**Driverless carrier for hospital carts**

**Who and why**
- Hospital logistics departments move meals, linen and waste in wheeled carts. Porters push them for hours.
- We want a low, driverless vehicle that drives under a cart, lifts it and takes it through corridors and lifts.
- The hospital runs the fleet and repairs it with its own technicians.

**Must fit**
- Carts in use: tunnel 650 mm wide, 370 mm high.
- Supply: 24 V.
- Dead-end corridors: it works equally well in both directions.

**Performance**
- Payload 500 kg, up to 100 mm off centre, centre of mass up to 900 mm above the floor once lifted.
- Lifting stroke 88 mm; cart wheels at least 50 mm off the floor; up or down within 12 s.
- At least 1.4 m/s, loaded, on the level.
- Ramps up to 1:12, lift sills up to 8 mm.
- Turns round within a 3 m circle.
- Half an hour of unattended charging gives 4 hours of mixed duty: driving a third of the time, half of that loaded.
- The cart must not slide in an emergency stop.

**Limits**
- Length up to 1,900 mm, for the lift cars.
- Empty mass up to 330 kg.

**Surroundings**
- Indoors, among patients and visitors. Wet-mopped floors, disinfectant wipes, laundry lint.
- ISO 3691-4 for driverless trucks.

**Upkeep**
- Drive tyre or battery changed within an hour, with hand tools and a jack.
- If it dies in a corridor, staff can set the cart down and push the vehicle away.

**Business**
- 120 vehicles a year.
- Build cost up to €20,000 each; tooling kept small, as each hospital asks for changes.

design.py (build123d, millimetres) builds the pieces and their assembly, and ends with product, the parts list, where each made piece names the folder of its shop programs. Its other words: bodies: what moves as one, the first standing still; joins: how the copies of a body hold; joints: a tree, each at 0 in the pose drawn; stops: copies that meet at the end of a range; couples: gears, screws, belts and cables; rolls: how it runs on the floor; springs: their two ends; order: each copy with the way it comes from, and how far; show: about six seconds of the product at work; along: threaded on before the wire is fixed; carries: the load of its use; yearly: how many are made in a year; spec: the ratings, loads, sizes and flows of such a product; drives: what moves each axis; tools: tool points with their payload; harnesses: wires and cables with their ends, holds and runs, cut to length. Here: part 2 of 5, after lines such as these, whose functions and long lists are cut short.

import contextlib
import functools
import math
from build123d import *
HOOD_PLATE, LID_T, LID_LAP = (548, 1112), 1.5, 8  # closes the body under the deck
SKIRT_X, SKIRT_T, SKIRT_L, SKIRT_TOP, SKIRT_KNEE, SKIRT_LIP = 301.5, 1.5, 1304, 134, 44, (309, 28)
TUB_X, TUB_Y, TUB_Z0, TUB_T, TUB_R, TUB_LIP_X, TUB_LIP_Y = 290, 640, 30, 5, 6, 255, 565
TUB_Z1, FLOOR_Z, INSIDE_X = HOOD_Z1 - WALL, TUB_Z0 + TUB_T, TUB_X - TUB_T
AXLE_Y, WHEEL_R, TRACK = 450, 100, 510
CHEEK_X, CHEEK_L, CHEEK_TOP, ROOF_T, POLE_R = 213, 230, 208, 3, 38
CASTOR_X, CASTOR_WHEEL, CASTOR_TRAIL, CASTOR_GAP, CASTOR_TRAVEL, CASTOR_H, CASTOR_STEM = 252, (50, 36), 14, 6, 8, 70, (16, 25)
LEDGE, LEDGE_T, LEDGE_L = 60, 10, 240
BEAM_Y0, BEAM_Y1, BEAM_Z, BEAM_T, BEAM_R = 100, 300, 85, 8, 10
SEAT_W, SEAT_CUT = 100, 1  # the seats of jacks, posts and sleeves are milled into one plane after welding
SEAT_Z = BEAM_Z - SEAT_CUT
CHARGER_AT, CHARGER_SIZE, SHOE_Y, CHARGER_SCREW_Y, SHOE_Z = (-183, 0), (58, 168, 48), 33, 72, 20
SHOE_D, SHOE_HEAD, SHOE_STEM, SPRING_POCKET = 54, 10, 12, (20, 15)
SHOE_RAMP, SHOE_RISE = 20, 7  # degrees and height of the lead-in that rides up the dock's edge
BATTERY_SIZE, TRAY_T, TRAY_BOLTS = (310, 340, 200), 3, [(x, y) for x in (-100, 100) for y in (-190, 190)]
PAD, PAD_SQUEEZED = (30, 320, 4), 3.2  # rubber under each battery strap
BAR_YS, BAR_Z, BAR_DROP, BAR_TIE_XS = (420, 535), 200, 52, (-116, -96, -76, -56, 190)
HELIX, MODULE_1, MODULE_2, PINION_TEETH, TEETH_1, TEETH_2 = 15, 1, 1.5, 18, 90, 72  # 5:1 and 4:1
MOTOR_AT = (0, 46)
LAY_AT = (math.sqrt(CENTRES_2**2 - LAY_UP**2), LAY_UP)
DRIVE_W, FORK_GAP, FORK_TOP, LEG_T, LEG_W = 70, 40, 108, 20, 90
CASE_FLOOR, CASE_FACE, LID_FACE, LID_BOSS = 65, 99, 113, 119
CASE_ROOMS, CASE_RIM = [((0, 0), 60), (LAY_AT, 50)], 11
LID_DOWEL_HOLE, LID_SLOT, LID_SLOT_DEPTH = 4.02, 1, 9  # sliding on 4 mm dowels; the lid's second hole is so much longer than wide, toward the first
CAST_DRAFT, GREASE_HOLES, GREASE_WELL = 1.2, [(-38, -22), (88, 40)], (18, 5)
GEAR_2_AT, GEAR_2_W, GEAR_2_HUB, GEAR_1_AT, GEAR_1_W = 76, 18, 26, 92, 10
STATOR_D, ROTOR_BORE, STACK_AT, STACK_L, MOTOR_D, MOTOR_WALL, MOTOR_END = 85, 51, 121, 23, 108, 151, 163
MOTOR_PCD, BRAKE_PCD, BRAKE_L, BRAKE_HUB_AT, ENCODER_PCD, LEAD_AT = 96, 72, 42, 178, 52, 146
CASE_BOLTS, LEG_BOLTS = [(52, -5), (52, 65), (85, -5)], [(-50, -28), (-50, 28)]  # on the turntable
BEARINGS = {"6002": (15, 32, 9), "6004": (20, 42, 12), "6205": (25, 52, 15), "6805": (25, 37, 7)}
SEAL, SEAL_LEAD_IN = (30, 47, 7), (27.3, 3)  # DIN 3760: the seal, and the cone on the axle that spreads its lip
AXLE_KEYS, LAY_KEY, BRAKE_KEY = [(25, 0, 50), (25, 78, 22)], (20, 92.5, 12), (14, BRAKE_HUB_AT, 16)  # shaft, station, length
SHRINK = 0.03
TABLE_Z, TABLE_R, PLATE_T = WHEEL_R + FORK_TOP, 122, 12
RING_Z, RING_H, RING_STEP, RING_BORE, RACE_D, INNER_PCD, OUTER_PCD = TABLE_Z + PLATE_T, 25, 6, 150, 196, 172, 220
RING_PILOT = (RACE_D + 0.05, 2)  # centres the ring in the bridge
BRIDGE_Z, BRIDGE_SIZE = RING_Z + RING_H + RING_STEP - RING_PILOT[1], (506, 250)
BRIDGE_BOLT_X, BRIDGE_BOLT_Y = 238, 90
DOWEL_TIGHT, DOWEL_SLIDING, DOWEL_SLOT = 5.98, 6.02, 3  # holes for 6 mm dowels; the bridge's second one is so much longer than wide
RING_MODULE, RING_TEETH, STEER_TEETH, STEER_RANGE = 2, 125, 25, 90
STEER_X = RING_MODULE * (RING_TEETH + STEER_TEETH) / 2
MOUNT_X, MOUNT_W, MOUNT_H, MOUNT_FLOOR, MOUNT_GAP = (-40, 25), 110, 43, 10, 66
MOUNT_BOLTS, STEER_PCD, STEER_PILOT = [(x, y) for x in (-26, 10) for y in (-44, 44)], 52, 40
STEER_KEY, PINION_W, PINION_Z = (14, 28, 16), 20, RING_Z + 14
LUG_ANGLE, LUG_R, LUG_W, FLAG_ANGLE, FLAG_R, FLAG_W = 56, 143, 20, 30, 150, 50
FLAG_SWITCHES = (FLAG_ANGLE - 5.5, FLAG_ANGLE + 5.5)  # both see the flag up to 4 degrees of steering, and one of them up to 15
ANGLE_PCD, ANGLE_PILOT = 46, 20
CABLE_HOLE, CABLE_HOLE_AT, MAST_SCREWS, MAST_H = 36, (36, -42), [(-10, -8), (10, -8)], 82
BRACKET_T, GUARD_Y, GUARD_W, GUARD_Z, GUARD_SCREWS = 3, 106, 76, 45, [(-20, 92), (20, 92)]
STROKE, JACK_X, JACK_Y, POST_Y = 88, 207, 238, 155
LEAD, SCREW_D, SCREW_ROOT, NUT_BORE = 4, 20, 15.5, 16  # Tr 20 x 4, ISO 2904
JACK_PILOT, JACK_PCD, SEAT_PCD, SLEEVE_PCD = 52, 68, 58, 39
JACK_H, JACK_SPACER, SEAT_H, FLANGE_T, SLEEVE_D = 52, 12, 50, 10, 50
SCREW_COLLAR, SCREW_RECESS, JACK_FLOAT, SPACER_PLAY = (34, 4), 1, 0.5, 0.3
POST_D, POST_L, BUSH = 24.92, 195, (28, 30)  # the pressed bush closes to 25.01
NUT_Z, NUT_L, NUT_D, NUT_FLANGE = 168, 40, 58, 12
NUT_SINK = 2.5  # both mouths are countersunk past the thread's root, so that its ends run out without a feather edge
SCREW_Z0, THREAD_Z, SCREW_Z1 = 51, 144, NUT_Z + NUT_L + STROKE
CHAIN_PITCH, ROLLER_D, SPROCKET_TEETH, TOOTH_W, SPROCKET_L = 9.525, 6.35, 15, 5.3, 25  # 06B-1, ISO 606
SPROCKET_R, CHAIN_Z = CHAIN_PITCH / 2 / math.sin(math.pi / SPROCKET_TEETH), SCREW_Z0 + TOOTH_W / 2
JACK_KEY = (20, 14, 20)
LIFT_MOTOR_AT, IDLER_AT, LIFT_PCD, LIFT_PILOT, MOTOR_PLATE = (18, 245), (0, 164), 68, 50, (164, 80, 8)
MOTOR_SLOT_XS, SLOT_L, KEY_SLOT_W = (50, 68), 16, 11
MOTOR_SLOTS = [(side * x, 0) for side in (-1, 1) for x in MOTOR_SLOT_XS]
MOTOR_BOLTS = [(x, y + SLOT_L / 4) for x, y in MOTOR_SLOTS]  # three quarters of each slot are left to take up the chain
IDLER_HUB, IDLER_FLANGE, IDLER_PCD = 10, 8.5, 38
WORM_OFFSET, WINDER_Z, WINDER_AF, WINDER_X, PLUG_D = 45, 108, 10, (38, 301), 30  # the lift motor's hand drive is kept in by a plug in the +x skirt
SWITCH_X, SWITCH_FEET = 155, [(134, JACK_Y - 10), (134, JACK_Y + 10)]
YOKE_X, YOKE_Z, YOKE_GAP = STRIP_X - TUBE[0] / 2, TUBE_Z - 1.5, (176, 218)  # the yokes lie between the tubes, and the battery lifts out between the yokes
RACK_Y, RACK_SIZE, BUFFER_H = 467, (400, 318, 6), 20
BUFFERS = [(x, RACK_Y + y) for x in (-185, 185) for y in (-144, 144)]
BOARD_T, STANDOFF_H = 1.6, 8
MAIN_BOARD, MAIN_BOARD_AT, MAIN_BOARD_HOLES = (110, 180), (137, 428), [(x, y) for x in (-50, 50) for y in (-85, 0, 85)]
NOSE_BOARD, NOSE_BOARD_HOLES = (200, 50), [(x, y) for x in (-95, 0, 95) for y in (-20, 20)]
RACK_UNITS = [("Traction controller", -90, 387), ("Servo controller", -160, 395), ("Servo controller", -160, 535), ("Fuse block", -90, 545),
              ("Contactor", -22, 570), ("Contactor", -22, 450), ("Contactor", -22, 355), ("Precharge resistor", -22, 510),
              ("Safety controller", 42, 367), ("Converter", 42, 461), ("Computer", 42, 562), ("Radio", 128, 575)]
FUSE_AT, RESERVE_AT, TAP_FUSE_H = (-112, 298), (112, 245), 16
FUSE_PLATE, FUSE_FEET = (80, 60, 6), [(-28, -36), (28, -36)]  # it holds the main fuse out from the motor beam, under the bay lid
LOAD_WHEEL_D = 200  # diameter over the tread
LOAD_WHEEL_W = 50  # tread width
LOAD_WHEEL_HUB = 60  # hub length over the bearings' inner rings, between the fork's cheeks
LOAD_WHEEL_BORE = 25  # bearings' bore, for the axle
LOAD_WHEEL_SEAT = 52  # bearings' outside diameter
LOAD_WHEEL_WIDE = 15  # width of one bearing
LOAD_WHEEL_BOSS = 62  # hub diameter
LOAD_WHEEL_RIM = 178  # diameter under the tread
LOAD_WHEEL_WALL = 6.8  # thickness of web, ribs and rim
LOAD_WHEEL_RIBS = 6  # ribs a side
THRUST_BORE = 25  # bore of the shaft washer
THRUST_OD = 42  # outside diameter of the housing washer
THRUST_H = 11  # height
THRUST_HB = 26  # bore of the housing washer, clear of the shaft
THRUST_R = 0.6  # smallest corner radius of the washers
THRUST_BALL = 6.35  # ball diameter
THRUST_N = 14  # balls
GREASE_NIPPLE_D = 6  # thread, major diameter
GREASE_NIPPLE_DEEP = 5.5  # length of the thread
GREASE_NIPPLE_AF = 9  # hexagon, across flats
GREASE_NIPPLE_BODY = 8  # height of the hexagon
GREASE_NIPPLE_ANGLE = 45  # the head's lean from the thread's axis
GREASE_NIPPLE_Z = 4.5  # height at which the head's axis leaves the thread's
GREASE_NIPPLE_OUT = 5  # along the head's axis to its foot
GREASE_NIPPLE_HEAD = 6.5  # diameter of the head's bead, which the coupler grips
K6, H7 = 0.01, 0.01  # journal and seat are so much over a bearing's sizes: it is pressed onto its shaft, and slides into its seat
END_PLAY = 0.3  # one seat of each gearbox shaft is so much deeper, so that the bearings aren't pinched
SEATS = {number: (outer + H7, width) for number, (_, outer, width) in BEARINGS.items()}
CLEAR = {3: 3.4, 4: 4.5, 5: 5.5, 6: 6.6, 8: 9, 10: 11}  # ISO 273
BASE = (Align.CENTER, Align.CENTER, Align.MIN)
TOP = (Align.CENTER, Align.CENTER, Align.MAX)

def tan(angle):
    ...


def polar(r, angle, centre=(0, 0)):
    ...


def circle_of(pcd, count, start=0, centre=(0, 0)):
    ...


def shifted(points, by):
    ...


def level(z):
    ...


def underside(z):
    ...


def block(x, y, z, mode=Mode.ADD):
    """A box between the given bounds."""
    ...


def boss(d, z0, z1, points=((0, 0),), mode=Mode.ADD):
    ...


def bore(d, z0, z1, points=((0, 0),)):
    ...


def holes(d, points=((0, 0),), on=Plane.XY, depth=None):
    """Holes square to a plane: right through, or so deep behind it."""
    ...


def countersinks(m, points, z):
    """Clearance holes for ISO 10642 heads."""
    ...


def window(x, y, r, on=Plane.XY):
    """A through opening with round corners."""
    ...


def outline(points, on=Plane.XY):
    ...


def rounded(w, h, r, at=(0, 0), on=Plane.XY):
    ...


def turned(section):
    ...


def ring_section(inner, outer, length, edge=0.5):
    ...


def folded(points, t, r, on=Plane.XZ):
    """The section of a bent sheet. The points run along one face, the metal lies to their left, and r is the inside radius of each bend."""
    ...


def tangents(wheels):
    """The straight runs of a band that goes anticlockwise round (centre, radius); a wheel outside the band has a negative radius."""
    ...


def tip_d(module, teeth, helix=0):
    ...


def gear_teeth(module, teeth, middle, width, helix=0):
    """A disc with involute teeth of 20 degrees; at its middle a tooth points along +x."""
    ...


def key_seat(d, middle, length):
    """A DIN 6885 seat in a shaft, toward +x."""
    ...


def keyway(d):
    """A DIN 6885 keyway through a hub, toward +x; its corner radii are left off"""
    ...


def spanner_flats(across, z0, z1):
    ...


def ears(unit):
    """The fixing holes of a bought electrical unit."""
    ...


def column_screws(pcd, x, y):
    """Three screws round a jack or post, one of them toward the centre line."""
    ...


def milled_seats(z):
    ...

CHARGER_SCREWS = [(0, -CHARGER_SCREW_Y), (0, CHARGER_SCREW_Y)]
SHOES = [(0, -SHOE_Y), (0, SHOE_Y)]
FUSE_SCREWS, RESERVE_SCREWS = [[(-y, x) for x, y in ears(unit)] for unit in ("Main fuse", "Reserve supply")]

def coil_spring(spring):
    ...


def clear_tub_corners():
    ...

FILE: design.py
def beam_channel():
    with BuildPart(mode=Mode.PRIVATE) as beam:
        extrude(folded([(BEAM_Y1, FLOOR_Z), (BEAM_Y1, BEAM_Z), (BEAM_Y0, BEAM_Z), (BEAM_Y0, FLOOR_Z)], BEAM_T, BEAM_R, Plane.YZ), INSIDE_X, both=True)
        clear_tub_corners()
        for side in (-1, 1):
            x, chain_x = side * JACK_X, side * (JACK_X + SPROCKET_R)
            block((chain_x - 12, chain_x + 12), (BEAM_Y0, BEAM_Y0 + BEAM_T), (FLOOR_Z, CHAIN_Z + 10), Mode.SUBTRACT)
            holes(JACK_PILOT, [(x, JACK_Y)])
            holes(8, column_screws(JACK_PCD, x, JACK_Y) + column_screws(SEAT_PCD, x, POST_Y))
        holes(8, [p for p in TRAY_BOLTS if p[1] > 0])
    return beam.part


def lift_beam_blank():
    with BuildPart(mode=Mode.PRIVATE) as beam:
        add(beam_channel())
        holes(4, shifted(RESERVE_SCREWS, RESERVE_AT))
    return beam.part


def motor_beam_blank():
    x, y = LIFT_MOTOR_AT
    with BuildPart(mode=Mode.PRIVATE) as beam:
        add(beam_channel())
        window((x - 27, x + 27), (y - 31, y + 27), 26)
        holes(8, shifted(MOTOR_BOLTS, LIFT_MOTOR_AT))
        holes(6, circle_of(IDLER_PCD, 3, 0, IDLER_AT) + shifted(FUSE_FEET, FUSE_AT))
        holes(4, SWITCH_FEET)
    return beam.part


def make_lift_beam():
    with BuildPart() as beam:
        add(lift_beam_blank())
        milled_seats(SEAT_Z)
    return beam.part


def make_motor_beam():
    with BuildPart() as beam:
        add(motor_beam_blank())
        milled_seats(SEAT_Z)
    return beam.part


def make_wheel_fork():
    y = CHEEK_L / 2
    with BuildPart() as fork:
        extrude(folded([(INSIDE_X, y), (CHEEK_X, y), (CHEEK_X, -y), (INSIDE_X, -y)], TUB_T, TUB_R, level(FLOOR_Z)), CHEEK_TOP - FLOOR_Z, dir=(0, 0, 1))
        clear_tub_corners()
        holes(25.3, [(0, WHEEL_R)], Plane.YZ)
        holes(5, [(side * (bar - AXLE_Y), BAR_Z - BAR_DROP) for bar in BAR_YS for side in (-1, 1)], Plane.YZ)
        holes(12, [(0, WHEEL_R + POLE_R)], Plane.YZ)  # M12 x 1, for the wheel sensor
    return fork.part


def make_wheel_roof():
    """With the fork it keeps the tyre's spray out of the electronics bay."""
    with BuildPart() as roof:
        block((CHEEK_X + 2, INSIDE_X), (2 - CHEEK_L / 2, CHEEK_L / 2 - 2), (0, ROOF_T))
        fillet(roof.edges().filter_by(Axis.Z).group_by(Axis.X)[0], TUB_R + TUB_T - 2)
    return roof.part


def make_ledge():
    x = BRIDGE_BOLT_X - INSIDE_X
    with BuildPart() as ledge:
        extrude(outline([(0, 0), (-LEDGE, 0), (-LEDGE, -LEDGE_T), (-LEDGE_T, -LEDGE_T), (-LEDGE_T, -LEDGE), (0, -LEDGE)], Plane.XZ), LEDGE_L / 2, both=True)
        holes(10, [(x, -BRIDGE_BOLT_Y), (x, BRIDGE_BOLT_Y)])
        holes(DOWEL_TIGHT, [(x, 0)])
    return ledge.part


AXLE_GRIP = TUB_X - CHEEK_X
LOAD_AXLE = [(0, -6), (34, -6, 1), (34, 0), (24.97, 0), (24.97, AXLE_GRIP - 1, 0.5), (18, AXLE_GRIP - 1), (18, AXLE_GRIP + 1), (20, AXLE_GRIP + 1), (20, AXLE_GRIP + 8, 0.7), (0, AXLE_GRIP + 8)]
LOAD_AXLE_FLATS = 30
WHEEL_SPACER = ring_section(25.2, 30, INSIDE_X - LOAD_WHEEL_HUB - CHEEK_X - TUB_T, 0.3)  # faced to suit its welded fork


def make_load_axle():
    with BuildPart() as axle:
        turned(LOAD_AXLE)
        spanner_flats(LOAD_AXLE_FLATS, LOAD_AXLE[0][1], 0)
    return axle.part


def plain_turned(section):
    with BuildPart() as piece:
        turned(section)
    return piece.part


def make_wheel_spacer():
    return plain_turned(WHEEL_SPACER)


def make_battery_tray():
    x = BATTERY_SIZE[0] / 2 + 2 * TRAY_T
    with BuildPart() as tray:
        extrude(folded([(-x, 45), (-x, 0), (x, 0), (x, 45)], TRAY_T, TRAY_T), TRAY_BOLTS[1][1] + 13, both=True)
        holes(CLEAR[8], TRAY_BOLTS)
        for vent in (-100, -50, 0, 50, 100):
            window((vent - 12, vent + 12), (-80, 80), 11)
    return tray.part


def make_battery_strap():
    y, h, bolt = BATTERY_SIZE[1] / 2 + 1, BATTERY_SIZE[2] + PAD_SQUEEZED, TRAY_BOLTS[1][1]
    with BuildPart() as strap:
        extrude(folded([(-bolt - 13, 0), (-y, 0), (-y, h), (y, h), (y, 0), (bolt + 13, 0)], TRAY_T, TRAY_T, Plane.YZ), 15, both=True)
        holes(CLEAR[8], [(0, -bolt), (0, bolt)])
    return strap.part


def make_electronics_plate():
    with BuildPart() as plate:
        extrude(rounded(*RACK_SIZE[:2], 8), RACK_SIZE[2])
        holes(CLEAR[5], shifted(BUFFERS, (0, -RACK_Y)))
        holes(4, [p for unit, x, y in RACK_UNITS for p in shifted(ears(unit), (x, y - RACK_Y))])
        holes(3, shifted(MAIN_BOARD_HOLES, (MAIN_BOARD_AT[0], MAIN_BOARD_AT[1] - RACK_Y)))
    return plate.part


def make_fuse_plate():
    w, length, t = FUSE_PLATE
    with BuildPart() as plate:
        extrude(rounded(w, length, 4, (0, FUSE_FEET[0][1] - 10 + length / 2)), t)
        holes(CLEAR[6], FUSE_FEET)
        holes(4, FUSE_SCREWS)
    return plate.part


def make_lacing_bar():
    x, low = CHEEK_X, -BAR_DROP - 9
    with BuildPart() as bar:
        extrude(folded([(x, low), (x, 0), (-x, 0), (-x, low)], TUB_T, TUB_T), 9, both=True)
        holes(CLEAR[5], [(0, -BAR_DROP)], Plane.YZ)
    return bar.part


def circuit_board(size, mounting):
    with BuildPart() as board:
        extrude(rounded(*size, 2), BOARD_T)
        holes(3.2, mounting)
    return board.part


def make_interface_board():
    return circuit_board(MAIN_BOARD, MAIN_BOARD_HOLES)


def make_nose_board():
    return circuit_board(NOSE_BOARD, NOSE_BOARD_HOLES)


SHOE_NECK = FLOOR_Z + CHARGER_SIZE[2] - SHOE_Z
SHOE = [(0, 0), (SHOE_D - 2 * SHOE_RISE / tan(SHOE_RAMP), 0), (SHOE_D, SHOE_RISE), (SHOE_D, SHOE_HEAD, 0.5), (SHOE_STEM - 0.2, SHOE_HEAD),
        (SHOE_STEM - 0.2, SHOE_NECK, 0.5), (6.2, SHOE_NECK), (6.2, SHOE_NECK + 2), (8, SHOE_NECK + 2), (8, SHOE_NECK + 19, 0.8), (0, SHOE_NECK + 19)]
SHOE_SPRING = {"wire": 1.6, "outer": 18, "active_coils": 4.5, "free_length": 36, "fitted_length": FLOOR_Z + SPRING_POCKET[1] - SHOE_Z - SHOE_HEAD}


def make_contact_block():
    with BuildPart() as piece:
        extrude(rounded(*CHARGER_SIZE[:2], 5), CHARGER_SIZE[2])
        holes(SHOE_STEM, SHOES)
        bore(SPRING_POCKET[0], 0, SPRING_POCKET[1], SHOES)
        holes(CLEAR[6], CHARGER_SCREWS)  # wide, as the plastic grows with heat
    return piece.part


def make_charging_shoe():
    return plain_turned(SHOE)


def make_shoe_spring():
    return coil_spring(SHOE_SPRING)


# ================================================================ traction drive
def rim_points(room, angles):
    centre, r = CASE_ROOMS[room]
    return [polar(r + CASE_RIM / 2, a, centre) for a in angles]


LID_SCREWS = rim_points(0, (180, 240, 300)) + rim_points(1, (-35, 30, 80))
LID_DOWELS = rim_points(1, (0,)) + rim_points(0, (210,))  # the first, beside the layshaft, places the lid; the second turns it true
MOTOR_SCREWS, BRAKE_SCREWS = circle_of(MOTOR_PCD, 4, 45), circle_of(BRAKE_PCD, 3, 90)


def case_outline(z, trimmed=True):
    (axle, axle_r), (lay, lay_r) = CASE_ROOMS
    wheels = [(axle, axle_r + CASE_RIM), (lay, lay_r + CASE_RIM), ((74, FORK_TOP - 3), 6), ((-12, FORK_TOP - 3), 6), (MOTOR_AT, MOTOR_D / 2 + 2)]
    runs = tangents(wheels)
    with BuildSketch(level(z), mode=Mode.PRIVATE) as sketch:
        with BuildLine():
            for k, (_, r) in enumerate(wheels):
                RadiusArc(runs[k - 1][1], runs[k][0], -r)
                Line(*runs[k])
        make_face()
        if trimmed:
            Rectangle(400, 2 * FORK_TOP, mode=Mode.INTERSECT)
    return sketch.sketch


def fork_top_holes(bolts):
    holes(8, bolts, Plane((0, FORK_TOP, 0), x_dir=(0, 0, 1), z_dir=(0, 1, 0)), 20)


def seat(d, mouth, floor, at=(0, 0)):
    """A fine bore with a lead-in at its mouth."""
    way = math.copysign(1, floor - mouth)
    bore(d, min(mouth, floor), max(mouth, floor), [at])
    with Locations(Pos(*at, mouth) * Rot(90 - 90 * way, 0, 0)):
        Cone(d / 2 + 0.4, d / 2, 0.4, align=BASE, mode=Mode.SUBTRACT)


def case_body(face=CASE_FACE):
    """The gear case's outside as cast, with draft from its joint face and stock on its top."""
    with BuildPart(mode=Mode.PRIVATE) as body:
        extrude(case_outline(FORK_GAP, trimmed=False), face - FORK_GAP, dir=(0, 0, 1))
        draft(body.faces().filter_by(lambda f: abs(f.normal_at().Z) < 0.1), underside(CASE_FACE), CAST_DRAFT)
    return body.part


def grease_wells(top, mode=Mode.ADD):
    """Cast hollows round the grease holes."""
    d, depth = GREASE_WELL
    with BuildPart(mode=Mode.PRIVATE) as well:
        Cone(d / 2, d / 2 + (top - CASE_FLOOR + depth) * tan(10), top - CASE_FLOOR + depth, align=BASE)
        fillet(well.edges().group_by(Axis.Z)[0], 2)
    with Locations(*[(x, y, CASE_FLOOR - depth) for x, y in GREASE_HOLES]):
        add(well.part, mode=mode)


def make_gear_case():
    with BuildPart() as case:
        add(case_body())
        for centre, r in CASE_ROOMS:  # milled in one holding with the seats, as the gears run 2 from their walls and floor
            bore(2 * r, CASE_FLOOR, CASE_FACE, [centre])
        grease_wells(CASE_FLOOR, Mode.SUBTRACT)
        block((-200, 200), (FORK_TOP, FORK_TOP + 10), (0, CASE_FACE), Mode.SUBTRACT)
        holes(6, GREASE_HOLES)
        seat(SEAL[1], FORK_GAP, CASE_FLOOR)
        seat(SEATS["6205"][0], CASE_FLOOR, CASE_FLOOR - BEARINGS["6205"][2])
        seat(SEATS["6002"][0], CASE_FLOOR, CASE_FLOOR - BEARINGS["6002"][2], LAY_AT)
        bore(27, CASE_FLOOR - BEARINGS["6002"][2] - 1, CASE_FLOOR, [LAY_AT])
        holes(5, LID_SCREWS, level(CASE_FACE), 16)
        holes(3.98, LID_DOWELS, level(CASE_FACE), 10)  # tight on the dowels
        fork_top_holes(CASE_BOLTS)
    return case.part


def make_gear_lid():
    with BuildPart() as lid:
        extrude(case_outline(CASE_FACE), LID_FACE - CASE_FACE, dir=(0, 0, 1))
        boss(STATOR_D, LID_FACE, LID_FACE + 2, [MOTOR_AT])  # pilot for the motor housing
        boss(48, LID_FACE, LID_BOSS, [MOTOR_AT])
        holes(33, [MOTOR_AT])
        seat(SEATS["6805"][0], LID_BOSS, LID_BOSS - BEARINGS["6805"][2], MOTOR_AT)
        seat(SEATS["6002"][0], CASE_FACE, CASE_FACE + BEARINGS["6002"][2] + END_PLAY, LAY_AT)
        bore(27, CASE_FACE, CASE_FACE + BEARINGS["6002"][2] + 1, [LAY_AT])
        holes(CLEAR[5], LID_SCREWS)
        holes(LID_DOWEL_HOLE, LID_DOWELS[:1])
        with BuildSketch(level(CASE_FACE)), Locations(LID_DOWELS[1]):
            SlotCenterToCenter(LID_SLOT, LID_DOWEL_HOLE, rotation=bearing_to(*LID_DOWELS))
        extrude(amount=LID_SLOT_DEPTH, mode=Mode.SUBTRACT)
        holes(5, shifted(MOTOR_SCREWS, MOTOR_AT))
    return lid.part


def leg_outline(z):
    with BuildSketch(level(z), mode=Mode.PRIVATE) as sketch:
        Circle(LEG_W / 2)
        Rectangle(LEG_W, FORK_TOP, align=(Align.CENTER, Align.MIN))
    return sketch.sketch


def make_fork_leg():
    outer = -FORK_GAP - LEG_T
    with BuildPart() as leg:
        extrude(leg_outline(outer), LEG_T)
        holes(46)
        seat(SEATS["6205"][0], outer, outer + BEARINGS["6205"][2] + END_PLAY)
        fork_top_holes(LEG_BOLTS)
    return leg.part


def gear_blank(hole, hub, tip, start, middle, width, end):
    """A gear's section: teeth of that width about the middle, on a hub from start to end."""
    a, b = middle - width / 2, middle + width / 2
    corners = [(hub, start), (hub, a)] * (start < a) + [(tip, a), (tip, b)] + [(hub, b), (hub, end)] * (end > b)
    return [(hole, start, 0.5), *corners, (hole, end, 0.5)]


AXLE_Z0, AXLE_Z1 = -FORK_GAP - LEG_T, CASE_FLOOR + GEAR_2_HUB
COLLAR_END, LAY_Z0, LAY_Z1 = CASE_FLOOR - BEARINGS["6205"][2], CASE_FLOOR - BEARINGS["6002"][2], CASE_FACE + BEARINGS["6002"][2]
LAY_TIP, ROTOR_TIP = tip_d(MODULE_2, PINION_TEETH, HELIX), tip_d(MODULE_1, PINION_TEETH, HELIX)
LAY_TEETH, ROTOR_TEETH = (GEAR_2_AT - GEAR_2_W / 2 - 1, GEAR_2_AT + GEAR_2_W / 2 + 1), (GEAR_1_AT - GEAR_1_W / 2 - 1, GEAR_1_AT + GEAR_1_W / 2 + 1)
STACK_END = STACK_AT + STACK_L
SEAL_TRACK_AT = DRIVE_W / 2 + SEAL_LEAD_IN[1]
DRIVE_AXLE = [(0, AXLE_Z0 + 0.3), (25, AXLE_Z0 + 0.3, 1), (25, DRIVE_W / 2), (SEAL_LEAD_IN[0], DRIVE_W / 2), (SEAL[0], SEAL_TRACK_AT), (SEAL[0], COLLAR_END, 0.8),
              (25 + K6, COLLAR_END), (25 + K6, AXLE_Z1 - 0.3, 0.5), (0, AXLE_Z1 - 0.3)]
AXLE_SPACER = ring_section(25.2, 32, -DRIVE_W / 2 - AXLE_Z0 - BEARINGS["6205"][2], 0.3)
OUTPUT_GEAR = gear_blank(25 + K6 - SHRINK, 36, tip_d(MODULE_2, TEETH_2, HELIX), CASE_FLOOR, GEAR_2_AT, GEAR_2_W, AXLE_Z1)
LAY_GEAR = gear_blank(LAY_KEY[0] - SHRINK, 36, tip_d(MODULE_1, TEETH_1, HELIX), LAY_TEETH[1], GEAR_1_AT, GEAR_1_W, CASE_FACE - 0.5)
LAYSHAFT = [(0, LAY_Z0), (15 + K6, LAY_Z0, 0.5), (15 + K6, CASE_FLOOR), (20, CASE_FLOOR), (20, LAY_TEETH[0]), (LAY_TIP, LAY_TEETH[0]), (LAY_TIP, LAY_TEETH[1]),
            (LAY_KEY[0], LAY_TEETH[1]), (LAY_KEY[0], CASE_FACE, 0.3), (15 + K6, CASE_FACE), (15 + K6, LAY_Z1, 0.5), (0, LAY_Z1)]
ROTOR_SHAFT = [(0, ROTOR_TEETH[0]), (ROTOR_TIP, ROTOR_TEETH[0]), (ROTOR_TIP, ROTOR_TEETH[1]), (15.5, ROTOR_TEETH[1]), (15.5, LID_BOSS - 7.5), (25 + K6, LID_BOSS - 7.5, 0.5),
               (25 + K6, LID_BOSS), (28, LID_BOSS), (28, STACK_AT), (ROTOR_BORE - 0.04, STACK_AT, 0.5), (ROTOR_BORE - 0.04, STACK_END), (54, STACK_END), (54, STACK_END + 2),
               (19, STACK_END + 2), (19, MOTOR_WALL), (15 + K6, MOTOR_WALL), (15 + K6, MOTOR_END - 2.5), (14, MOTOR_END - 1), (14, BRAKE_HUB_AT + 22, 0.5),
               (8, BRAKE_HUB_AT + 22), (8, MOTOR_END + BRAKE_L + 11, 0.5), (0, MOTOR_END + BRAKE_L + 11)]
MOTOR_HOUSING = [(STATOR_D + 0.05, LID_FACE, 0.5), (MOTOR_D, LID_FACE, 0.5), (MOTOR_D, MOTOR_END, 1), (27, MOTOR_END), (27, MOTOR_WALL + BEARINGS["6002"][2] + END_PLAY),
                 (SEATS["6002"][0], MOTOR_WALL + BEARINGS["6002"][2] + END_PLAY), (SEATS["6002"][0], MOTOR_WALL, 0.5), (STATOR_D - 3, MOTOR_WALL), (STATOR_D - 3, STACK_END), (STATOR_D + 0.05, STACK_END)]
END_TAP_DEPTH = 18


def end_taps(m0, z0, m1, z1):
    holes(m0, on=underside(z0), depth=END_TAP_DEPTH)
    holes(m1, on=level(z1), depth=END_TAP_DEPTH)


def make_drive_axle():
    with BuildPart() as axle:
        turned(DRIVE_AXLE)
        for key in AXLE_KEYS:
            key_seat(*key)
        end_taps(6, DRIVE_AXLE[0][1], 6, DRIVE_AXLE[-1][1])
    return axle.part


def make_axle_spacer():
    return plain_turned(AXLE_SPACER)


def keyed_gear(section, shaft, module, teeth, middle, width, helix=0):
    with BuildPart() as gear:
        gear_teeth(module, teeth, middle, width, helix)
        holes(shaft + 4)
        turned([(min(p[0], module * (teeth - 4)), *p[1:]) for p in section])
        keyway(shaft)
    return gear.part


def make_output_gear():
    return keyed_gear(OUTPUT_GEAR, 25, MODULE_2, TEETH_2, GEAR_2_AT, GEAR_2_W, -HELIX)


def make_lay_gear():
    return keyed_gear(LAY_GEAR, LAY_KEY[0], MODULE_1, TEETH_1, GEAR_1_AT, GEAR_1_W, HELIX)


def pinion_shaft(section, key, module, span, helix):
    with BuildPart() as shaft:
        turned(section)
        key_seat(*key)
        bore(40, *span)
        gear_teeth(module, PINION_TEETH, sum(span) / 2, span[1] - span[0], helix)
    return shaft.part


def make_layshaft():
    return pinion_shaft(LAYSHAFT, LAY_KEY, MODULE_2, LAY_TEETH, HELIX)


def make_rotor_shaft():
    return pinion_shaft(ROTOR_SHAFT, BRAKE_KEY, MODULE_1, ROTOR_TEETH, -HELIX)


def make_motor_housing():
    with BuildPart() as housing:
        turned(MOTOR_HOUSING)
        holes(CLEAR[5], MOTOR_SCREWS)
        holes(4, BRAKE_SCREWS, level(MOTOR_END), MOTOR_END - MOTOR_WALL)
        holes(5.8, [(y, LEAD_AT + 1.5) for y in (-8, 0, 8)], Plane((-MOTOR_D / 2, 0, 0), x_dir=(0, -1, 0), z_dir=(-1, 0, 0)), 16)  # the three phase leads, potted in silicone
    return housing.part


# ================================================================ steering
OUTER_BOLTS, INNER_BOLTS = circle_of(OUTER_PCD, 8), circle_of(INNER_PCD, 8, 22.5)
STEER_SCREWS, ANGLE_SCREWS = circle_of(STEER_PCD, 4, 45), circle_of(ANGLE_PCD, 2, 90)
BRIDGE_BOLTS = [(x, y) for x in (-BRIDGE_BOLT_X, BRIDGE_BOLT_X) for y in (-BRIDGE_BOLT_Y, BRIDGE_BOLT_Y)]
BRIDGE_DOWELS, MOUNT_DOWELS = [(BRIDGE_BOLT_X, 0), (-BRIDGE_BOLT_X, 0)], [(-8, -44), (-8, 44)]
STEERING_PINION = gear_blank(14.02, 0, tip_d(RING_MODULE, STEER_TEETH), -PINION_W / 2, 0, PINION_W, PINION_W / 2)
ENCODER_PINION = gear_blank(8.02, 24, tip_d(RING_MODULE, STEER_TEETH), -5, 0, 10, 15)


def make_turntable():
    with BuildPart() as table:
        with BuildSketch() as plan:
            Circle(TABLE_R)
            for angle, reach, width in ((LUG_ANGLE, LUG_R, LUG_W), (-LUG_ANGLE, LUG_R, LUG_W), (FLAG_ANGLE, FLAG_R + 8, FLAG_W)):  # two stop lugs and the switches' flag
                Rectangle(reach, width, rotation=angle, align=(Align.MIN, Align.CENTER))
            fillet(plan.vertices().filter_by(lambda v: v.X > 0 and abs(v.Y) > 1), 3)
        extrude(amount=PLATE_T)
        holes(CABLE_HOLE, [CABLE_HOLE_AT])
        holes(8, OUTER_BOLTS)
        holes(4, MAST_SCREWS + [(x, side * y) for x, y in GUARD_SCREWS for side in (-1, 1)])
        countersinks(8, CASE_BOLTS + LEG_BOLTS, PLATE_T)
    return table.part


def make_cable_mast():
    with BuildPart() as mast:
        extrude(folded([(-26, MAST_H), (-26, 0), (0, 0)], BRACKET_T, BRACKET_T, Plane.YZ), 17, both=True)
        holes(CLEAR[4], MAST_SCREWS)
    return mast.part


def make_splash_guard():
    with BuildPart() as guard:
        extrude(folded([(GUARD_Y + LID_T, GUARD_Z - TABLE_Z), (GUARD_Y + LID_T, 0), (GUARD_SCREWS[0][1] - 8, 0)], LID_T, LID_T, Plane.YZ), GUARD_W / 2, both=True)
        holes(CLEAR[4], GUARD_SCREWS)
    return guard.part


def bridge_blank():
    with BuildPart(mode=Mode.PRIVATE) as bridge:
        extrude(rounded(*BRIDGE_SIZE, 12), PLATE_T)
        holes(RING_BORE - 10)
        holes(CLEAR[10], BRIDGE_BOLTS)
        countersinks(8, INNER_BOLTS + shifted(MOUNT_BOLTS, (-STEER_X, 0)), PLATE_T)
        holes(4, shifted(ANGLE_SCREWS, (STEER_X, 0)))
        holes(12, [polar(FLAG_R, angle) for angle in FLAG_SWITCHES])  # M12 x 1, for the steering switches
    return bridge.part

def make_drive_bridge():
    """The ring's pilot, the encoder's pilot and the steering mount's dowels set both centre distances, and are cut in one holding."""
    with BuildPart() as bridge:
        add(bridge_blank())
        seat(RING_PILOT[0], 0, RING_PILOT[1])
        holes(ANGLE_PILOT, [(STEER_X, 0)])
        holes(DOWEL_SLIDING, BRIDGE_DOWELS[:1] + shifted(MOUNT_DOWELS, (-STEER_X, 0)))
        with BuildSketch(), Locations(BRIDGE_DOWELS[1]):
            SlotCenterToCenter(DOWEL_SLOT, DOWEL_SLIDING)
        extrude(amount=PLATE_T, mode=Mode.SUBTRACT)
    return bridge.part


def make_steering_mount():
    with BuildPart() as mount:
        extrude(rounded(MOUNT_X[1] - MOUNT_X[0], MOUNT_W, 4, (sum(MOUNT_X) / 2, 0)), MOUNT_H)
        block(MOUNT_X, (-MOUNT_GAP / 2, MOUNT_GAP / 2), (MOUNT_FLOOR, MOUNT_H), Mode.SUBTRACT)
        seat(STEER_PILOT, 0, MOUNT_FLOOR)
        holes(CLEAR[5], STEER_SCREWS)
        holes(8, MOUNT_BOLTS, level(MOUNT_H), 20)
        holes(DOWEL_TIGHT, MOUNT_DOWELS, level(MOUNT_H), 10)
    return mount.part


def make_steering_pinion():
    return keyed_gear(STEERING_PINION, 14, RING_MODULE, STEER_TEETH, 0, PINION_W)


def make_encoder_pinion():
    with BuildPart() as pinion:
        gear_teeth(RING_MODULE, STEER_TEETH, 0, 10)
        holes(12)
        turned([(min(p[0], 40), *p[1:]) for p in ENCODER_PINION])
        holes(4, [(0, 10)], Plane.YZ.offset(12), 12)  # set screw
    return pinion.part


# ================================================================ lift
# The end screw clamps sprocket, inner spacer and inner rings against the screw's shoulder; the journal ends SCREW_RECESS short, which takes up their scatter.
# The outer rings float JACK_FLOAT under the housing's shoulder and their spacer has play, so no ball carries the clamp, and the deck stands on the thrust bearing alone.
SCREW_L, THRUST_Z = SCREW_Z1 - SCREW_Z0, JACK_H - 1 - SCREW_COLLAR[1] - THRUST_H
COLLAR_Z, THREAD_START = SEAT_Z + THRUST_Z + THRUST_H - SCREW_Z0, THREAD_Z - SCREW_Z0
RADIAL_Z, RADIAL_W = SCREW_Z0 + SPROCKET_L + 2 - SEAT_Z, BEARINGS["6004"][2]
RADIAL_TOP = RADIAL_Z + 2 * RADIAL_W + JACK_SPACER  # a pair of bearings takes the chain's tilting moment
JOURNAL_END, COLLAR_TOP, FLOAT_TOP = SEAT_Z + RADIAL_TOP - SCREW_Z0, COLLAR_Z + SCREW_COLLAR[1], RADIAL_TOP + JACK_FLOAT
LIFT_SCREW = [(0, SCREW_RECESS), (20 + K6, SCREW_RECESS, 0.5), (20 + K6, JOURNAL_END), (THRUST_BORE + K6, JOURNAL_END, 0.3), (THRUST_BORE + K6, COLLAR_Z),
              (SCREW_COLLAR[0], COLLAR_Z), (SCREW_COLLAR[0], COLLAR_TOP), (15, COLLAR_TOP), (15, THREAD_START), (SCREW_D, THREAD_START), (SCREW_D, SCREW_L, 1), (0, SCREW_L)]
JACK_HOUSING = [(SEATS["6004"][0], RADIAL_Z, 0.5), (JACK_PILOT - 1, RADIAL_Z, 1), (JACK_PILOT - 1, 0), (86, 0, 0.5), (86, FLANGE_T, 0.5), (52, FLANGE_T), (52, JACK_H, 0.5),
                (THRUST_OD + 1, JACK_H, 0.5), (THRUST_OD + 1, THRUST_Z), (28, THRUST_Z), (28, FLOAT_TOP + 1), (37, FLOAT_TOP + 1), (37, FLOAT_TOP), (SEATS["6004"][0], FLOAT_TOP)]
LIFT_NUT = [(NUT_BORE, 0, NUT_SINK), (NUT_D, 0, 0.5), (NUT_D, NUT_FLANGE, 0.5), (BUSH[0] - 0.2, NUT_FLANGE), (BUSH[0] - 0.2, NUT_L, 0.5), (NUT_BORE, NUT_L, NUT_SINK)]
NIPPLE_ANGLE, NIPPLE_DEPTH, GREASE_WAY = 60, 9, 3
NIPPLE = Rot(0, 0, NIPPLE_ANGLE) * Pos(NUT_D / 2, 0, LEAD * (1 + NIPPLE_ANGLE / 360)) * Rot(0, 90, 0)  # in line with the root of the thread
POST_SEAT = [(POST_D - 0.03, 0, 0.5), (76, 0, 0.5), (76, FLANGE_T, 0.5), (42, FLANGE_T), (42, SEAT_H, 0.5), (POST_D - 0.03, SEAT_H, 0.5)]
GUIDE_POST = [(0, 0), (POST_D, 0, 1), (POST_D, POST_L, 2), (0, POST_L)]
GROOVE_TIP, NUT_GROOVE_TIP = 1.33, 1.45  # flats at the roots of the screw's and the nut's thread


def sleeve_section(length, seat_l):
    return [(BUSH[0], 0, 0.5), (SLEEVE_D, 0, 0.5), (SLEEVE_D, length, 0.5), (26, length), (26, seat_l), (BUSH[0], seat_l)]


NUT_SLEEVE_L, GUIDE_SLEEVE_L = YOKE_Z + SEAT_CUT - NUT_Z - NUT_FLANGE, YOKE_Z + SEAT_CUT - SEAT_Z - SEAT_H
NUT_SLEEVE, GUIDE_SLEEVE = sleeve_section(NUT_SLEEVE_L, NUT_L - NUT_FLANGE + 2), sleeve_section(GUIDE_SLEEVE_L, BUSH[1] + 1)


def trapezoidal_groove(root_r, open_r, tip, first, last):
    """A right-hand thread groove of 30 degrees; its turns start toward +x at first, and at every lead up to last."""
    wide = tip + 2 * abs(open_r - root_r) * tan(15)
    section = outline([(root_r, -tip / 2), (open_r, -wide / 2), (open_r, wide / 2), (root_r, tip / 2)], Plane.XZ)
    turn = sweep(section, Edge.make_helix(LEAD, LEAD, root_r), is_frenet=True, mode=Mode.PRIVATE)
    with Locations(*[(0, 0, first + k * LEAD) for k in range(int((last - first) / LEAD) + 1)]):
        add(turn, mode=Mode.SUBTRACT)


def make_lift_screw():
    with BuildPart() as screw:
        turned(LIFT_SCREW)
        key_seat(*JACK_KEY)
        end_taps(6, 0, 8, SCREW_L)
        trapezoidal_groove(SCREW_ROOT / 2, SCREW_D / 2 + 0.5, GROOVE_TIP, THREAD_START - 1.5 * LEAD, SCREW_L + LEAD / 2)
    return screw.part


def make_lift_nut():
    with BuildPart() as nut:
        turned(LIFT_NUT)
        holes(CLEAR[5], circle_of(SLEEVE_PCD, 3))
        bore(9.5, 0, 5.5, circle_of(SLEEVE_PCD, 3))
        holes(GREASE_NIPPLE_D, on=Plane(NIPPLE), depth=NIPPLE_DEPTH)
        holes(GREASE_WAY, on=Plane(NIPPLE), depth=NUT_D / 2)
        trapezoidal_groove(SCREW_D / 2 + 0.25, NUT_BORE / 2 - 0.5, NUT_GROOVE_TIP, -LEAD, NUT_L)
    return nut.part


def flanged(section, pcd):
    with BuildPart() as piece:
        turned(section)
        holes(CLEAR[8], circle_of(pcd, 3))
    return piece.part


def make_jack_housing():
    return flanged(JACK_HOUSING, JACK_PCD)


def make_post_seat():
    return flanged(POST_SEAT, SEAT_PCD)


def make_guide_post():
    return plain_turned(GUIDE_POST)


def sleeve(section, faces):
    with BuildPart() as piece:
        turned(section)
        for face in faces:
            holes(5, circle_of(SLEEVE_PCD, 3), face, 15)
    return piece.part


def make_nut_sleeve():
    return sleeve(NUT_SLEEVE, (underside(0), level(NUT_SLEEVE_L)))


def make_guide_sleeve():
    return sleeve(GUIDE_SLEEVE, (level(GUIDE_SLEEVE_L),))


LIFT_MOTOR_SCREWS = circle_of(LIFT_PCD, 4, 45)
SWITCH_ZS = (NUT_Z, NUT_Z + NUT_FLANGE + STROKE)  # each sees the edge of a nut's flange 2 to 3 before the stop; the motor's Hall sensors count the rest
IDLER_POST_L = BEAM_Z - BEAM_T - CHAIN_Z - IDLER_HUB / 2
IDLER_POST = [(0, -IDLER_POST_L), (24, -IDLER_POST_L, 0.5), (24, -IDLER_FLANGE), (52, -IDLER_FLANGE, 0.5), (52, 0, 0.5), (0, 0)]


def make_idler_post():
    with BuildPart() as post:
        turned(IDLER_POST)
        holes(10)
        holes(CLEAR[6], circle_of(IDLER_PCD, 3))
    return post.part


def make_motor_plate():
    with BuildPart() as plate:
        with BuildSketch():
            RectangleRounded(*MOTOR_PLATE[:2], 6)
            with Locations(*MOTOR_SLOTS):  # the plate slides to tension the chain
                SlotCenterToCenter(SLOT_L, CLEAR[8], rotation=90, mode=Mode.SUBTRACT)
        extrude(amount=MOTOR_PLATE[2])
        holes(LIFT_PILOT + 0.3)
        countersinks(5, LIFT_MOTOR_SCREWS, MOTOR_PLATE[2])
    return plate.part


def make_winding_shaft():
    with BuildPart() as shaft:
        hexagon(WINDER_AF, 0, WINDER_X[1] - WINDER_X[0])
    return shaft.part


def make_switch_bracket():
    with BuildPart() as bracket:
        extrude(folded([(-30, 0), (0, 0), (0, SWITCH_ZS[1] - BEAM_Z + 16)], TUB_T, TUB_T), 18, both=True)
        holes(CLEAR[4], shifted(SWITCH_FEET, (-SWITCH_X, -JACK_Y)))
        holes(12, [(0, z - BEAM_Z) for z in SWITCH_ZS], Plane.YZ)  # M12 x 1
    return bracket.part


# ================================================================ bought parts
def hexagon(across, z0, z1, mode=Mode.ADD):
    extrude(outline(circle_of(across / math.cos(math.pi / 6), 6), level(z0)), z1 - z0, dir=(0, 0, 1), mode=mode)


def ring(inner, outer, length):
    with BuildPart() as piece:
        boss(outer, 0, length)
        holes(inner)
    return piece.part


def cap_screw(m, length):
    head, key = {3: (5.5, 2.5), 4: (7, 3), 5: (8.5, 4), 6: (10, 5), 8: (13, 6), 10: (16, 8)}[m]
    with BuildPart() as screw:
        turned([(0, -length), (m, -length, 0.4), (m, 0), (head, 0), (head, m, m / 10), (0, m)])
        hexagon(key, 0.45 * m, m, Mode.SUBTRACT)
    return screw.part


def button_screw(m, length):
    head, key = {4: (7.6, 2.5), 5: (9.5, 3), 6: (10.5, 4)}[m]
    with BuildPart() as screw:
        turned([(0, -length), (m, -length, 0.4), (m, 0), (head, 0), (head, 0.08 * m), (0.9 * head, 0.22 * m), (0.5 * head, 0.55 * m), (0, 0.55 * m)])
        hexagon(key, 0.2 * m, m, Mode.SUBTRACT)
    return screw.part


def low_screw(m, length):
    with BuildPart() as screw:
        turned([(0, -length), (m, -length, 0.4), (m, 0), (m + 4, 0), (m + 4, 1.5, 0.3), (0, 1.5)])
        hexagon(0.6 * m, -0.5, 1.5, Mode.SUBTRACT)
    return screw.part


def sunk_screw(m, length):
    with BuildPart() as screw:
        turned([(0, -length), (m, -length, 0.4), (m, -0.62 * m), (2.24 * m, 0), (0, 0)])
        hexagon({4: 2.5, 5: 3, 8: 5}[m], -0.44 * m, 0, Mode.SUBTRACT)
    return screw.part


def set_screw(m, length):
    with BuildPart() as screw:
        turned([(0, -length), (m, -length, 0.45), (m, 0), (0, 0)])
        hexagon(m / 2, -0.4 * length, 0, Mode.SUBTRACT)
    return screw.part


def hex_nut(m, across, height):
    with BuildPart() as nut:
        hexagon(across, 0, height)
        holes(m)
    return nut.part


def slotted_nut(m, outer, height):
    with BuildPart() as nut:
        turned([(m, 0), (outer, 0, 0.5), (outer, height, 0.5), (m, height)])
        with PolarLocations(outer / 2, 4):
            Box(3, 4, 3 * height, mode=Mode.SUBTRACT)
    return nut.part


def dowel(d, length):
    return plain_turned([(0, 0), (d, 0, d / 10), (d, length, d / 10), (0, length)])


def parallel_key(width, height, length):
    with BuildPart() as key:
        with BuildSketch():
            SlotOverall(length, width)
        extrude(amount=height)
    return key.part


def make_standoff():
    with BuildPart() as standoff:
        hexagon(5.5, 0, STANDOFF_H)
        boss(3, -6, 0)
        bore(3, 1.5, STANDOFF_H)
    return standoff.part


def make_tie_mount():
    with BuildPart() as mount:
        Box(19, 19, 5, align=BASE)
        block((-2.7, 2.7), (-10, 10), (1.5, 3.3), Mode.SUBTRACT)
    return mount.part


def grommet(hole, t):
    return plain_turned([(hole - 6, -2, 0.8), (hole - 1, -2), (hole + 2.5, -0.5), (hole + 2.5, 0), (hole, 0), (hole, t), (hole + 5, t), (hole + 5, t + 2, 0.8), (hole - 6, t + 2, 0.8)])


def inner_ring(number):
    d, outer, width = BEARINGS[number]
    return plain_turned([(d, 0, 0.3), (d + 0.32 * (outer - d), 0), (d + 0.32 * (outer - d), width), (d, width, 0.3)])


def outer_ring(number):
    d, outer, width = BEARINGS[number]
    seal, land = d + 0.32 * (outer - d) + 0.2, outer - 0.25 * (outer - d)
    return plain_turned([(seal, 0.3), (land, 0.3), (land, 0), (outer, 0, 0.3), (outer, width, 0.3), (land, width), (land, width - 0.3), (seal, width - 0.3)])


def thrust_helper(bore, outside):
    with BuildPart() as washer:
        Cylinder(outside / 2, (THRUST_H - 0.55 * THRUST_BALL) / 2, align=(Align.CENTER, Align.CENTER, Align.MIN))
        Cylinder(bore / 2, THRUST_H, mode=Mode.SUBTRACT)
        fillet(washer.edges().filter_by(GeomType.CIRCLE).group_by(Axis.Z)[0], THRUST_R)
        with Locations((0, 0, THRUST_H / 2 + 0.02 * THRUST_BALL - 0.02)):
            Torus((THRUST_BORE + THRUST_OD) / 4, 0.52 * THRUST_BALL, mode=Mode.SUBTRACT)  # the groove that the balls run in
    return washer.part


def make_thrust_housing_washer():
    return thrust_helper(THRUST_HB, THRUST_OD)


def make_thrust_balls():
    with BuildPart() as balls:
        Cylinder((THRUST_BORE + THRUST_OD) / 4 + 0.58 * THRUST_BALL, 0.35 * THRUST_BALL)  # the cage
        Cylinder((THRUST_BORE + THRUST_OD) / 4 - 0.58 * THRUST_BALL, THRUST_H, mode=Mode.SUBTRACT)
        with PolarLocations((THRUST_BORE + THRUST_OD) / 4, THRUST_N):
            Sphere(THRUST_BALL / 2)
    return Pos(0, 0, THRUST_H / 2) * balls.part


def make_thrust_shaft_washer():
    return Location((0, 0, THRUST_H), (180, 0, 0)) * thrust_helper(THRUST_BORE, THRUST_OD - 0.2)


def make_shaft_seal():
    d, outer, width = SEAL
    return plain_turned([(d + 2, 0), (outer + 0.3, 0), (outer + 0.3, width, 0.5), (outer - 3, width), (outer - 3, 1.5), (d + 5, 1.5), (d + 4, width - 1), (d, width - 1), (d, width - 2)])


def make_drive_wheel():
    w = DRIVE_W / 2
    with BuildPart() as wheel:
        turned([(25.02, -w, 0.5), (56, -w), (60, -6), (158, -6), (162, -w), (176, -w), (176, w), (162, w), (158, 6), (60, 6), (56, w), (25.02, w, 0.5)])
        holes(26, circle_of(110, 6))
        keyway(25)
    return wheel.part


def make_drive_tyre():
    with BuildPart() as tread:
        Cylinder(WHEEL_R, DRIVE_W)
        fillet(tread.edges().filter_by(GeomType.CIRCLE), 3)
        holes(176)
    return tread.part


def make_load_wheel_centre():
    inside = LOAD_WHEEL_RIM / 2 - LOAD_WHEEL_WALL
    with BuildPart() as centre:
        with Locations((0, 0, LOAD_WHEEL_HUB / 2)):
            Cylinder(LOAD_WHEEL_RIM / 2, LOAD_WHEEL_W)
            Cylinder(inside, LOAD_WHEEL_W, mode=Mode.SUBTRACT)
            Cylinder(inside + 0.1, LOAD_WHEEL_WALL)  # web
            if LOAD_WHEEL_RIBS:
                with PolarLocations((inside + LOAD_WHEEL_BOSS / 2) / 2, LOAD_WHEEL_RIBS):
                    Box(inside - LOAD_WHEEL_BOSS / 2 + 2, LOAD_WHEEL_WALL * 0.8, LOAD_WHEEL_W * 0.7)
            Cylinder(LOAD_WHEEL_BOSS / 2, LOAD_WHEEL_HUB - 1)
            Cylinder(LOAD_WHEEL_SEAT / 2 - 2, LOAD_WHEEL_HUB, mode=Mode.SUBTRACT)
        with Locations((0, 0, (0.5 + LOAD_WHEEL_WIDE) / 2), (0, 0, LOAD_WHEEL_HUB - (0.5 + LOAD_WHEEL_WIDE) / 2)):
            Cylinder(LOAD_WHEEL_SEAT / 2, LOAD_WHEEL_WIDE + 0.5, mode=Mode.SUBTRACT)  # bearing seats
    return centre.part


def make_load_wheel_tread():
    with BuildPart() as tread:
        with Locations((0, 0, LOAD_WHEEL_HUB / 2)):
            Cylinder(LOAD_WHEEL_D / 2, LOAD_WHEEL_W)
            fillet(tread.edges(), 3)
            Cylinder(LOAD_WHEEL_RIM / 2, LOAD_WHEEL_W, mode=Mode.SUBTRACT)
    return tread.part


def make_load_wheel_bearings():
    with BuildPart() as bearings:
        with Locations((0, 0, LOAD_WHEEL_HUB / 2)):
            Cylinder(LOAD_WHEEL_BORE / 2 + 2.5, LOAD_WHEEL_HUB)  # inner rings and the spacer tube between them
        with Locations((0, 0, 0.5 + LOAD_WHEEL_WIDE / 2), (0, 0, LOAD_WHEEL_HUB - 0.5 - LOAD_WHEEL_WIDE / 2)):
            Cylinder(LOAD_WHEEL_SEAT / 2, LOAD_WHEEL_WIDE - 0.6)
            Cylinder(LOAD_WHEEL_SEAT / 2 - 2.5, LOAD_WHEEL_WIDE, mode=Mode.SUBTRACT)
            Cylinder(LOAD_WHEEL_SEAT / 2 - 2.4, LOAD_WHEEL_WIDE - 2)  # shields, set back between the rings
            Cylinder(LOAD_WHEEL_BORE / 2 + 2.5, LOAD_WHEEL_WIDE)
        with Locations((0, 0, LOAD_WHEEL_HUB / 2)):
            Cylinder(LOAD_WHEEL_BORE / 2, LOAD_WHEEL_HUB, mode=Mode.SUBTRACT)
    return bearings.part


def make_stator():
    with BuildPart() as stator:
        boss(STATOR_D, 0, STACK_L)
        chamfer(stator.edges().filter_by(GeomType.CIRCLE), 0.4)
        boss(79, -5, STACK_L + 5)  # end windings
        holes(63)
    return stator.part


def make_brake():
    with BuildPart() as brake:
        turned(ring_section(30, 87, 6))  # friction flange
        boss(8, 6, 12.4, BRAKE_SCREWS)
        turned([(26, 12.4), (87, 12.4), (87, 17), (80, 17), (80, 17.4), (87, 17.4), (87, BRAKE_L, 1), (26, BRAKE_L)])  # armature and coil body
        holes(4.3, BRAKE_SCREWS)
        holes(3, circle_of(ENCODER_PCD, 2, 90 + 45), level(BRAKE_L), 8)
    return brake.part


def make_brake_disc():
    with BuildPart() as disc:
        turned([(14.02, 6.2), (60, 6.2), (60, 12.2), (24, 12.2), (24, 24), (14.02, 24)])
        keyway(14)
    return disc.part


DISC_SCREW = Pos(7, 0, 5) * Rot(0, 90, 0)


def make_motor_encoder():
    with BuildPart() as encoder:
        with BuildSketch():
            SlotCenterToCenter(ENCODER_PCD, 8, rotation=90 + 45)
        extrude(amount=2)
        turned([(0, 0), (44, 0), (44, 14, 1.5), (0, 14)])
        bore(30.4, 0, 12)
        holes(CLEAR[3], on=Plane(DISC_SCREW).offset(15), depth=8)  # for the set screw's key
        holes(CLEAR[3], circle_of(ENCODER_PCD, 2, 90 + 45))
    return encoder.part


def make_encoder_disc():
    with BuildPart() as disc:
        turned([(8.02, 2, 0.3), (14, 2), (14, 8), (30, 8), (30, 10), (8.02, 10)])
        holes(3, on=Plane(DISC_SCREW), depth=5)
    return disc.part


def make_slewing_gear():
    with BuildPart() as gear:
        gear_teeth(RING_MODULE, RING_TEETH, RING_H / 2, RING_H)
        holes(RACE_D + 0.1)
        holes(CLEAR[8], OUTER_BOLTS)
        bore(14, RING_H - 9, RING_H, OUTER_BOLTS)
    return gear.part


def make_slewing_ring():
    with BuildPart() as inner:
        boss(RACE_D, RING_STEP, RING_STEP + RING_H)
        holes(RING_BORE)
        holes(8, INNER_BOLTS)
    return inner.part


def socket(place, kind):
    """A row of screw terminals, a tapped terminal or a plug's socket, 10 high, on a bought unit."""
    with Locations(place):
        if isinstance(kind, int):
            Box(10 * kind + 2, 12, 10, align=BASE)
            with Locations(*[(10 * k - 5 * (kind - 1), 0, 10) for k in range(kind)]):
                Cylinder(3.5, 8, align=TOP, mode=Mode.SUBTRACT)
        elif kind == "M5":
            Box(12, 12, 10, align=BASE)
            Cylinder(2.5, 10, align=BASE, mode=Mode.SUBTRACT)
        elif kind == "SMA":
            Cylinder(3.1, 10, align=BASE)
        else:
            w, h, deep = (11.9, 7, 13.5) if kind == "RJ45" else (3 * int(kind.split("x")[1]) + 1.2, 7.2, 6.5)
            Box(w + 2.4, h + 2.4, 10, align=BASE)
            with Locations((0, 0, 10)):
                Box(w, h, deep, align=TOP, mode=Mode.SUBTRACT)


def motor_ports(d, lengths):
    """The power terminals and the feedback socket on a gearmotor's +x side."""
    gearbox, motor, tail = lengths
    return {"motor": (Pos(d / 2 - 4, 0, 14 - gearbox - motor) * Rot(0, 90, 90), 3), "sense": (Pos(d / 2 - 4, 0, -gearbox - motor - tail / 2) * Rot(0, 90, 90), "Micro-Fit 2x4")}


def gearmotor(d, lengths, pilot, shaft, screws):
    """Planetary gearbox, motor and tail cap, below the flange face at z = 0."""
    a, b, c = -lengths[0], -sum(lengths[:2]), -sum(lengths)
    with BuildPart() as motor:
        turned([(0, c), (d - 5, c, 2), (d - 5, b), (d - 2, b), (d - 2, a), (d, a), (d, 0, 0.5), (pilot - 0.04, 0), (pilot - 0.04, 3, 0.5), (0, 3)])
        bore(shaft + 0.1, -20, 3)
        holes(5, screws, depth=12)
        for place, kind in motor_ports(d, lengths).values():
            socket(place, kind)
    return motor.part


def gearmotor_shaft(key, length, m):
    with BuildPart() as shaft:
        turned([(0, -19), (key[0], -19), (key[0], length, 0.5), (0, length)])
        boss(key[0] + 5, 3.5, length - (SPROCKET_L if key[0] == 20 else PINION_W))
        key_seat(*key)
        holes(m, on=level(length), depth=14)
    return shaft.part


STEER_MOTOR, LIFT_MOTOR = (62, (70, 62, 26)), (80, (62, 100, 48))
STEER_SHAFT_L, LIFT_SHAFT_L = PINION_Z + PINION_W / 2 - BRIDGE_Z + MOUNT_H, BEAM_Z + MOTOR_PLATE[2] - SCREW_Z0
LIFT_KEY = (20, LIFT_SHAFT_L - JACK_KEY[1], JACK_KEY[2])
WORM_SOCKET, WORM_L = 15, 40


def make_lift_motor():
    """A self-locking worm holds the gearbox's ring gear; turning it drives the shaft while the motor stays braked."""
    floor = Pos(WORM_OFFSET, WINDER_X[0] - LIFT_MOTOR_AT[0], BEAM_Z + MOTOR_PLATE[2] - WINDER_Z) * Rot(-90, 0, 0)
    with BuildPart() as motor:
        add(gearmotor(*LIFT_MOTOR, LIFT_PILOT, LIFT_KEY[0], LIFT_MOTOR_SCREWS))
        with Locations(floor * Pos(0, 0, WORM_SOCKET)):
            Cylinder(12, WORM_SOCKET + WORM_L + 4, align=TOP)
            Cylinder(8.05, WORM_SOCKET + WORM_L + 0.1, align=TOP, mode=Mode.SUBTRACT)
    return motor.part


def make_lift_motor_worm():
    with BuildPart() as worm:
        boss(16, -WORM_L, WORM_SOCKET)
        hexagon(WINDER_AF + 0.1, 0, WORM_SOCKET, Mode.SUBTRACT)
    return worm.part


def make_grease_nipple():
    lean = math.radians(GREASE_NIPPLE_ANGLE)
    along = (math.sin(lean), 0, math.cos(lean))
    with BuildPart() as nipple:
        Cylinder(GREASE_NIPPLE_D / 2, GREASE_NIPPLE_DEEP, align=(Align.CENTER, Align.CENTER, Align.MAX))
        chamfer(nipple.edges().group_by(Axis.Z)[0], 0.6)
        with BuildSketch():
            RegularPolygon(GREASE_NIPPLE_AF / 2, 6, major_radius=False, rotation=30)  # a flat faces +x
        extrude(amount=GREASE_NIPPLE_BODY)
        with BuildSketch(Plane(origin=(0, 0, GREASE_NIPPLE_Z), x_dir=(along[2], 0, -along[0]), z_dir=(0, -1, 0))):  # half the head
            f = GREASE_NIPPLE_OUT
            Polygon((0, 0), (3, 0), (3, f), (2.45, f + 1.4), (2.45, f + 2.8), (GREASE_NIPPLE_HEAD / 2, f + 3.8), (GREASE_NIPPLE_HEAD / 2, f + 4.9), (1.6, f + 7.5), (0, f + 7.5), align=None)
        revolve(axis=Axis((0, 0, GREASE_NIPPLE_Z), along))
        with Locations(Plane(origin=(0, 0, GREASE_NIPPLE_Z), x_dir=(along[2], 0, -along[0]), z_dir=along).offset(GREASE_NIPPLE_OUT + 7.5)):
            Cylinder(1, 1, mode=Mode.SUBTRACT)
            with Locations((0, 0, -0.9)):
                Sphere(0.9)  # the ball that closes it
        with Locations((0, 0, -GREASE_NIPPLE_DEEP)):
            Cylinder(1.25, GREASE_NIPPLE_DEEP + GREASE_NIPPLE_Z, align=(Align.CENTER, Align.CENTER, Align.MIN), mode=Mode.SUBTRACT)
    return nipple.part


def make_hole_plug():
    return plain_turned([(0, 0), (PLUG_D - 2.5, 0), (PLUG_D - 2.5, -6), (PLUG_D - 0.5, -6), (PLUG_D + 0.8, -SKIRT_T), (PLUG_D, -SKIRT_T), (PLUG_D, 0), (PLUG_D + 4, 0), (PLUG_D + 4, 1.5, 0.8), (0, 1.5)])


CASTOR_HEAD = 13
CASTOR_AXLE = Pos(0, CASTOR_TRAIL, CASTOR_WHEEL[0] / 2 - CASTOR_H) * Rot(0, 90, 0)


def make_castor_stem():
    m, length = CASTOR_STEM
    with BuildPart() as stem:
        turned([(0, -CASTOR_HEAD), (56, -CASTOR_HEAD), (56, 0, 2), (m, 0), (m, length, 1), (0, length)])
        spanner_flats(50, -7, 0)
    return stem.part


def make_castor_fork():
    crown, axle, half = -CASTOR_HEAD - 0.1, CASTOR_AXLE.position.Z, CASTOR_WHEEL[1] / 2 + 1
    with BuildPart() as fork:
        extrude(outline([(-18, crown), (CASTOR_TRAIL - 10, axle - 10), (CASTOR_TRAIL + 10, axle - 10), (18, crown)], Plane.YZ), half + 4, both=True)
        block((-half, half), (-30, 30), (-CASTOR_H, crown), Mode.SUBTRACT)
        boss(60, crown - 4, crown)
        with Locations(CASTOR_AXLE):
            Cylinder(5, 2 * half + 14)
    return fork.part


def make_castor_wheel():
    d, w = CASTOR_WHEEL
    with BuildPart() as wheel:
        Cylinder(d / 2, w)
        fillet(wheel.edges().filter_by(GeomType.CIRCLE), 2)
        holes(10.1)
    return wheel.part


def make_angle_encoder():
    with BuildPart() as encoder:
        with BuildSketch():
            SlotCenterToCenter(ANGLE_PCD, 10, rotation=90)
        extrude(amount=3)
        turned([(0, -3), (ANGLE_PILOT - 0.03, -3, 0.5), (ANGLE_PILOT - 0.03, 0), (36, 0), (36, 36, 1.5), (0, 36)])
        bore(8.1, -3, 12)
        holes(CLEAR[4], ANGLE_SCREWS)
    return encoder.part
